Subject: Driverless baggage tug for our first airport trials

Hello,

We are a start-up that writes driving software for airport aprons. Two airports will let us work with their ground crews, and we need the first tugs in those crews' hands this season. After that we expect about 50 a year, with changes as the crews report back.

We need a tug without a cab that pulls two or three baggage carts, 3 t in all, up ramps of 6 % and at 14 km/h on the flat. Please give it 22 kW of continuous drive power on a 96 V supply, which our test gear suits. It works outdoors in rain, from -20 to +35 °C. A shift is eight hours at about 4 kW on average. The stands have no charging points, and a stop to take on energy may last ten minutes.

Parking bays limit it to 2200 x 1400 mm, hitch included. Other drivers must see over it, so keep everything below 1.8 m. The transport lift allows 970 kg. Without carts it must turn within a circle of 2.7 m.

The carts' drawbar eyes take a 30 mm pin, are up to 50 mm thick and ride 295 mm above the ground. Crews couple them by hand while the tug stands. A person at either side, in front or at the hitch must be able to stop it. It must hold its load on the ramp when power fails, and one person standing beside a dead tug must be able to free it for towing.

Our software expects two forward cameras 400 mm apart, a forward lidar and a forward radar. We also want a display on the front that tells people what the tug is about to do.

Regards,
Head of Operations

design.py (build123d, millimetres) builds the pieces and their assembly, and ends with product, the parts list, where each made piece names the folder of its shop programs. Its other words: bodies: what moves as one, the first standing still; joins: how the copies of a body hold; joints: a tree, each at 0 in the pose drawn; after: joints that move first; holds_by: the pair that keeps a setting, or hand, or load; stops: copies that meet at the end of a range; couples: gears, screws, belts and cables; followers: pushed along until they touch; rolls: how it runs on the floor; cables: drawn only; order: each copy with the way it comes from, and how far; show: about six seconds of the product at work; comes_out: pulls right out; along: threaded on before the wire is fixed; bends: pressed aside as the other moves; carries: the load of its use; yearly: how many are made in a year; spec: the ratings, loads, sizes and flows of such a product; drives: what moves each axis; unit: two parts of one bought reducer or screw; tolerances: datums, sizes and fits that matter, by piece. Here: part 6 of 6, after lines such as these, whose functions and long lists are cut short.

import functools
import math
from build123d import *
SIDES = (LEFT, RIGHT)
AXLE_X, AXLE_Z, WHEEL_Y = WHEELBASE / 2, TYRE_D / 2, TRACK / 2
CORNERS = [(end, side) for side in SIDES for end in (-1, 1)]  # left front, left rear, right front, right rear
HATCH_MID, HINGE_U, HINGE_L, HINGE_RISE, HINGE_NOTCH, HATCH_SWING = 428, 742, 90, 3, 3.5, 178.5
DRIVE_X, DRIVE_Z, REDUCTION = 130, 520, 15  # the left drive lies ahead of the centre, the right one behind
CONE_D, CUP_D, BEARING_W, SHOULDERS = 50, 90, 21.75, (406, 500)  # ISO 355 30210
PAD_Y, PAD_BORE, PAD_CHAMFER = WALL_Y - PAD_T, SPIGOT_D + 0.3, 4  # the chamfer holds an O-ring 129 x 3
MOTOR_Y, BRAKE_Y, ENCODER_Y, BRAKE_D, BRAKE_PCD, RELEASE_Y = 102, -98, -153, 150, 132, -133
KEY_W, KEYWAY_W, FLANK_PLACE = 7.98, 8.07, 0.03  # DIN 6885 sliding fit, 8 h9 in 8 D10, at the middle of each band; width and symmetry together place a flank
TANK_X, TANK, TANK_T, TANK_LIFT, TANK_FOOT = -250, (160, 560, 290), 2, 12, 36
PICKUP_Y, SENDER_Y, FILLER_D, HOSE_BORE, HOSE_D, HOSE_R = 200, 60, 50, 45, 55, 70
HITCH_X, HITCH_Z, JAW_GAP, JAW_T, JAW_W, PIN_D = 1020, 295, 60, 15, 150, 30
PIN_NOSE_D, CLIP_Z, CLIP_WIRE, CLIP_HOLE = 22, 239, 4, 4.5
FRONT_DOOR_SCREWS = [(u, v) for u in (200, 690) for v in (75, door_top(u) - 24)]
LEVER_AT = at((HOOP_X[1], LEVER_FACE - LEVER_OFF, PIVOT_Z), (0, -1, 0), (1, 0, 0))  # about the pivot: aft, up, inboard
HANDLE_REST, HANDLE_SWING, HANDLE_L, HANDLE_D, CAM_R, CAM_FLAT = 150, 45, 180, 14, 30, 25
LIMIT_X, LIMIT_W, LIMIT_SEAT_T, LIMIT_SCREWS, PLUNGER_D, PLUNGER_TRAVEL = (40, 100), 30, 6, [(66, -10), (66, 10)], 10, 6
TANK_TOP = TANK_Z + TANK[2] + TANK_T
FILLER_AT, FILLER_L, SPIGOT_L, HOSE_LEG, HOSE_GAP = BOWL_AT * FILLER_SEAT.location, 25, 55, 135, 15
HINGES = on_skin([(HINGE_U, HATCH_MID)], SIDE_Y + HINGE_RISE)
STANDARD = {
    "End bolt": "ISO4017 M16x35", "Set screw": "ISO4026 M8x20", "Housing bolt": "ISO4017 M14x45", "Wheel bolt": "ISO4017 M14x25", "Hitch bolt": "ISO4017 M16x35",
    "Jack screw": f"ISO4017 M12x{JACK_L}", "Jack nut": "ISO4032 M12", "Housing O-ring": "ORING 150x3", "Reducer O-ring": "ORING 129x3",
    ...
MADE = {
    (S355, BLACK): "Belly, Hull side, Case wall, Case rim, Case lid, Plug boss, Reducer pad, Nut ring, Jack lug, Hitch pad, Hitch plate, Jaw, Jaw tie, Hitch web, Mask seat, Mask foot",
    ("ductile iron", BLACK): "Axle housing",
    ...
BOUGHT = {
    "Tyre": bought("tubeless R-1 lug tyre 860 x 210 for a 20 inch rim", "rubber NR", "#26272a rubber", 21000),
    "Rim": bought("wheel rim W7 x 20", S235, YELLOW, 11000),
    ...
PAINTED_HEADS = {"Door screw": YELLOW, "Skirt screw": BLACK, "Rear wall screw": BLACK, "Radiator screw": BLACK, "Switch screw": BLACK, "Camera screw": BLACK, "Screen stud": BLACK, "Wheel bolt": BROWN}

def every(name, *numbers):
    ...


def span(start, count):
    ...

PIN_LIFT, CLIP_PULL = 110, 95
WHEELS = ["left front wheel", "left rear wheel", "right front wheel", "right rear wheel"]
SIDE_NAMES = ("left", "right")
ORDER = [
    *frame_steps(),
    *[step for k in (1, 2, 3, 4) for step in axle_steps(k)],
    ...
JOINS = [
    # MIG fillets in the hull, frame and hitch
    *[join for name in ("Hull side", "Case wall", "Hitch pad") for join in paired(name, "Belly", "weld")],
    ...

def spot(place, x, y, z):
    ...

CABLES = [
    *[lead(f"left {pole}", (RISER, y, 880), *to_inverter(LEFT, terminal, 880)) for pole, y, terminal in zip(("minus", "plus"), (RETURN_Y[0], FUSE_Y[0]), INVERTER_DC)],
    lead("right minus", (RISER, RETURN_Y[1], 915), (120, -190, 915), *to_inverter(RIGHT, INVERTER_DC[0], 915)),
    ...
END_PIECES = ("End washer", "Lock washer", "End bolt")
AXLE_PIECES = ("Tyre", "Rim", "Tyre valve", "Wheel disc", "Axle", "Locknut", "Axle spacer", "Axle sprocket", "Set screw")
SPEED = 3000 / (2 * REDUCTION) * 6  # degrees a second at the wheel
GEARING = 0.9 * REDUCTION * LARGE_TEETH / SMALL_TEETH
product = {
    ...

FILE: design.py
    "pieces": {
        **{name: {"folder": name.lower().replace(" ", "_"), "material": material, "finish": finish} for (material, finish), names in MADE.items() for name in names.split(", ")},
        **BOUGHT,
        **{name: {"bought": size, **({"finish": PAINTED_HEADS[name]} if name in PAINTED_HEADS else {})} for name, size in STANDARD.items()},
    },
    "bodies": {
        "frame": ["Belly-1"],
        **{wheel: [f"{name}-{k}" for name in AXLE_PIECES] + every("Bearing cone", *span(k - 1, 2)) + every("Wheel bolt", *span(k - 1, 6))
           for k, wheel in enumerate(WHEELS, 1)},
        **{f"{name} output": [f"Reducer output-{k}", f"Drive sprocket-{k}"] + [f"{piece}-{k}" for piece in END_PIECES] for k, name in enumerate(SIDE_NAMES, 1)},
        **{f"{name} rotor": [f"Motor rotor-{k}", f"Reducer input-{k}", f"Brake disc-{k}"] for k, name in enumerate(SIDE_NAMES, 1)},
        **{f"{name} hatch": [f"Hatch-{k}", f"Hinge barrel-{k}", f"Hatch magnet-{k + 2}"] for k, name in enumerate(SIDE_NAMES, 1)},
        "hitch pin": ["Hitch pin-1"],
        "clip": ["Spring clip-1"],
        "release handle": ["Release handle-1"],
        "switch plunger": ["Switch plunger-1"],
    },
    "joins": JOINS,
    "joints": [
        *[{"name": wheel, "type": "hinge", "on": "frame", "moves": wheel, "at": [end * AXLE_X, side * sum(SHOULDERS) / 2, AXLE_Z], "axis": [0, -1, 0]} for wheel, (end, side) in zip(WHEELS, CORNERS)],
        *[{"name": f"{name} {part}", "type": "hinge", "on": "frame", "moves": f"{name} {part}", "at": [side * DRIVE_X, side * y, DRIVE_Z], "axis": [0, -1, 0]}
          for name, side in zip(SIDE_NAMES, SIDES) for part, y in (("output", PAD_Y), ("rotor", 0))],
        *[{"name": f"{name} hatch", "type": "hinge", "on": "frame", "moves": f"{name} hatch", "at": list(hinge.position), "axis": list(-Plane(hinge).y_dir), "range": [0, HATCH_SWING], "holds_by": "hand"}
          for name, hinge in zip(SIDE_NAMES, HINGES)],
        {"name": "hitch pin", "type": "slide", "on": "frame", "moves": "hitch pin", "at": [HITCH_X, 0, HITCH_Z], "axis": [0, 0, 1], "range": [0, PIN_LIFT], "comes_out": True, "holds_by": "hand", "after": {"clip": CLIP_PULL}},
        {"name": "clip", "type": "slide", "on": "hitch pin", "moves": "clip", "at": [HITCH_X, 0, CLIP_Z], "axis": [0, -1, 0], "range": [0, CLIP_PULL], "comes_out": True},
        {"name": "brake release", "type": "hinge", "on": "frame", "moves": "release handle", "at": list(LEVER_AT.position), "axis": [0, -1, 0], "range": [0, HANDLE_SWING],
         "holds_by": ["Release lever-1", "Release handle-1"]},
        {"name": "lever switch", "type": "slide", "on": "frame", "moves": "switch plunger", "at": list(spot(LEVER_AT, LIMIT_X[0], 0, 0)), "axis": [1, 0, 0], "range": [0, PLUNGER_TRAVEL]},
    ],
    "stops": [{"joint": f"{name} hatch", "at": HATCH_SWING, "between": [f"Hatch-{k}", f"Door screw-{len(FRONT_DOOR_SCREWS) * k}"]} for k, name in enumerate(SIDE_NAMES, 1)],
    "bends": [["Spring clip-1", "Hitch pin-1"]],
    "followers": [{"joint": "lever switch", "between": ["Switch plunger-1", "Release handle-1"], "toward": -1}],
    "couples": [
        couple for k, (name, side) in enumerate(zip(SIDE_NAMES, SIDES), 1) for front, rear in [("Short chain", "Long chain")[::-side]] for couple in (
            {"follows": f"{name} output", "drive": f"{name} front wheel", "between": [f"Drive sprocket-{k}", f"Axle sprocket-{2 * k - 1}"], "belt": f"{front}-{k}"},
            {"follows": f"{name} rear wheel", "drive": f"{name} output", "between": [f"Axle sprocket-{2 * k}", f"Drive sprocket-{k}"], "belt": f"{rear}-{k}"},
            {"follows": f"{name} rotor", "drive": f"{name} output", "ratio": REDUCTION, "between": [f"Reducer input-{k}", f"Reducer output-{k}"], "unit": True})
    ],
    # Each motor turns both wheels of its side through the chains; the drive is listed at the front one
    "drives": [{"joint": f"{name} front wheel", "by": [f"Motor stator-{k}", f"Motor rotor-{k}"], "rated": 35 * GEARING, "peak": 60 * GEARING, "speed": SPEED, "brake": True}
               for k, name in enumerate(SIDE_NAMES, 1)],
    "rolls": {"along": [-1, 0, 0], "wheels": [[wheel, f"Tyre-{k}"] for k, wheel in enumerate(WHEELS, 1)]},
    "cables": CABLES,
    "order": ORDER,
    "show": [
        {"move": {"clip": CLIP_PULL}, "seconds": 0.4},
        {"move": {"hitch pin": PIN_LIFT}, "seconds": 0.6},
        {"move": {"hitch pin": 0}, "seconds": 0.6},
        {"move": {"clip": 0}, "seconds": 0.4},
        {"light": True, "seconds": 0.7},
        {"move": {"roll": 2800}, "seconds": 3.5},
    ],
    "carries": [{"on": ["Jaw-1", "Jaw-2"], "newtons": 6700, "way": [1, 0, 0]}],  # all that the tyres can pull; 3 t of carts take 2400
    "tolerances": {name: {"features": [{"at": [15.5, side * width / 2, MOTOR_Y + 27], "place": FLANK_PLACE} for side in SIDES]}
                   for name, width in (("Motor rotor", KEY_W), ("Reducer input", KEYWAY_W))},
    "spec": {
        "size": [2200, 1400, None],
        "grams": 970000, "volts": 96, "watts": 22000,
        "flows": [{"of": "petrol", "bar": 0, "in": list(spot(FILLER_AT, 0, 0, -10)), "out": [TANK_X, PICKUP_Y, TANK_TOP + 35], "bore": 5}],
    },
}
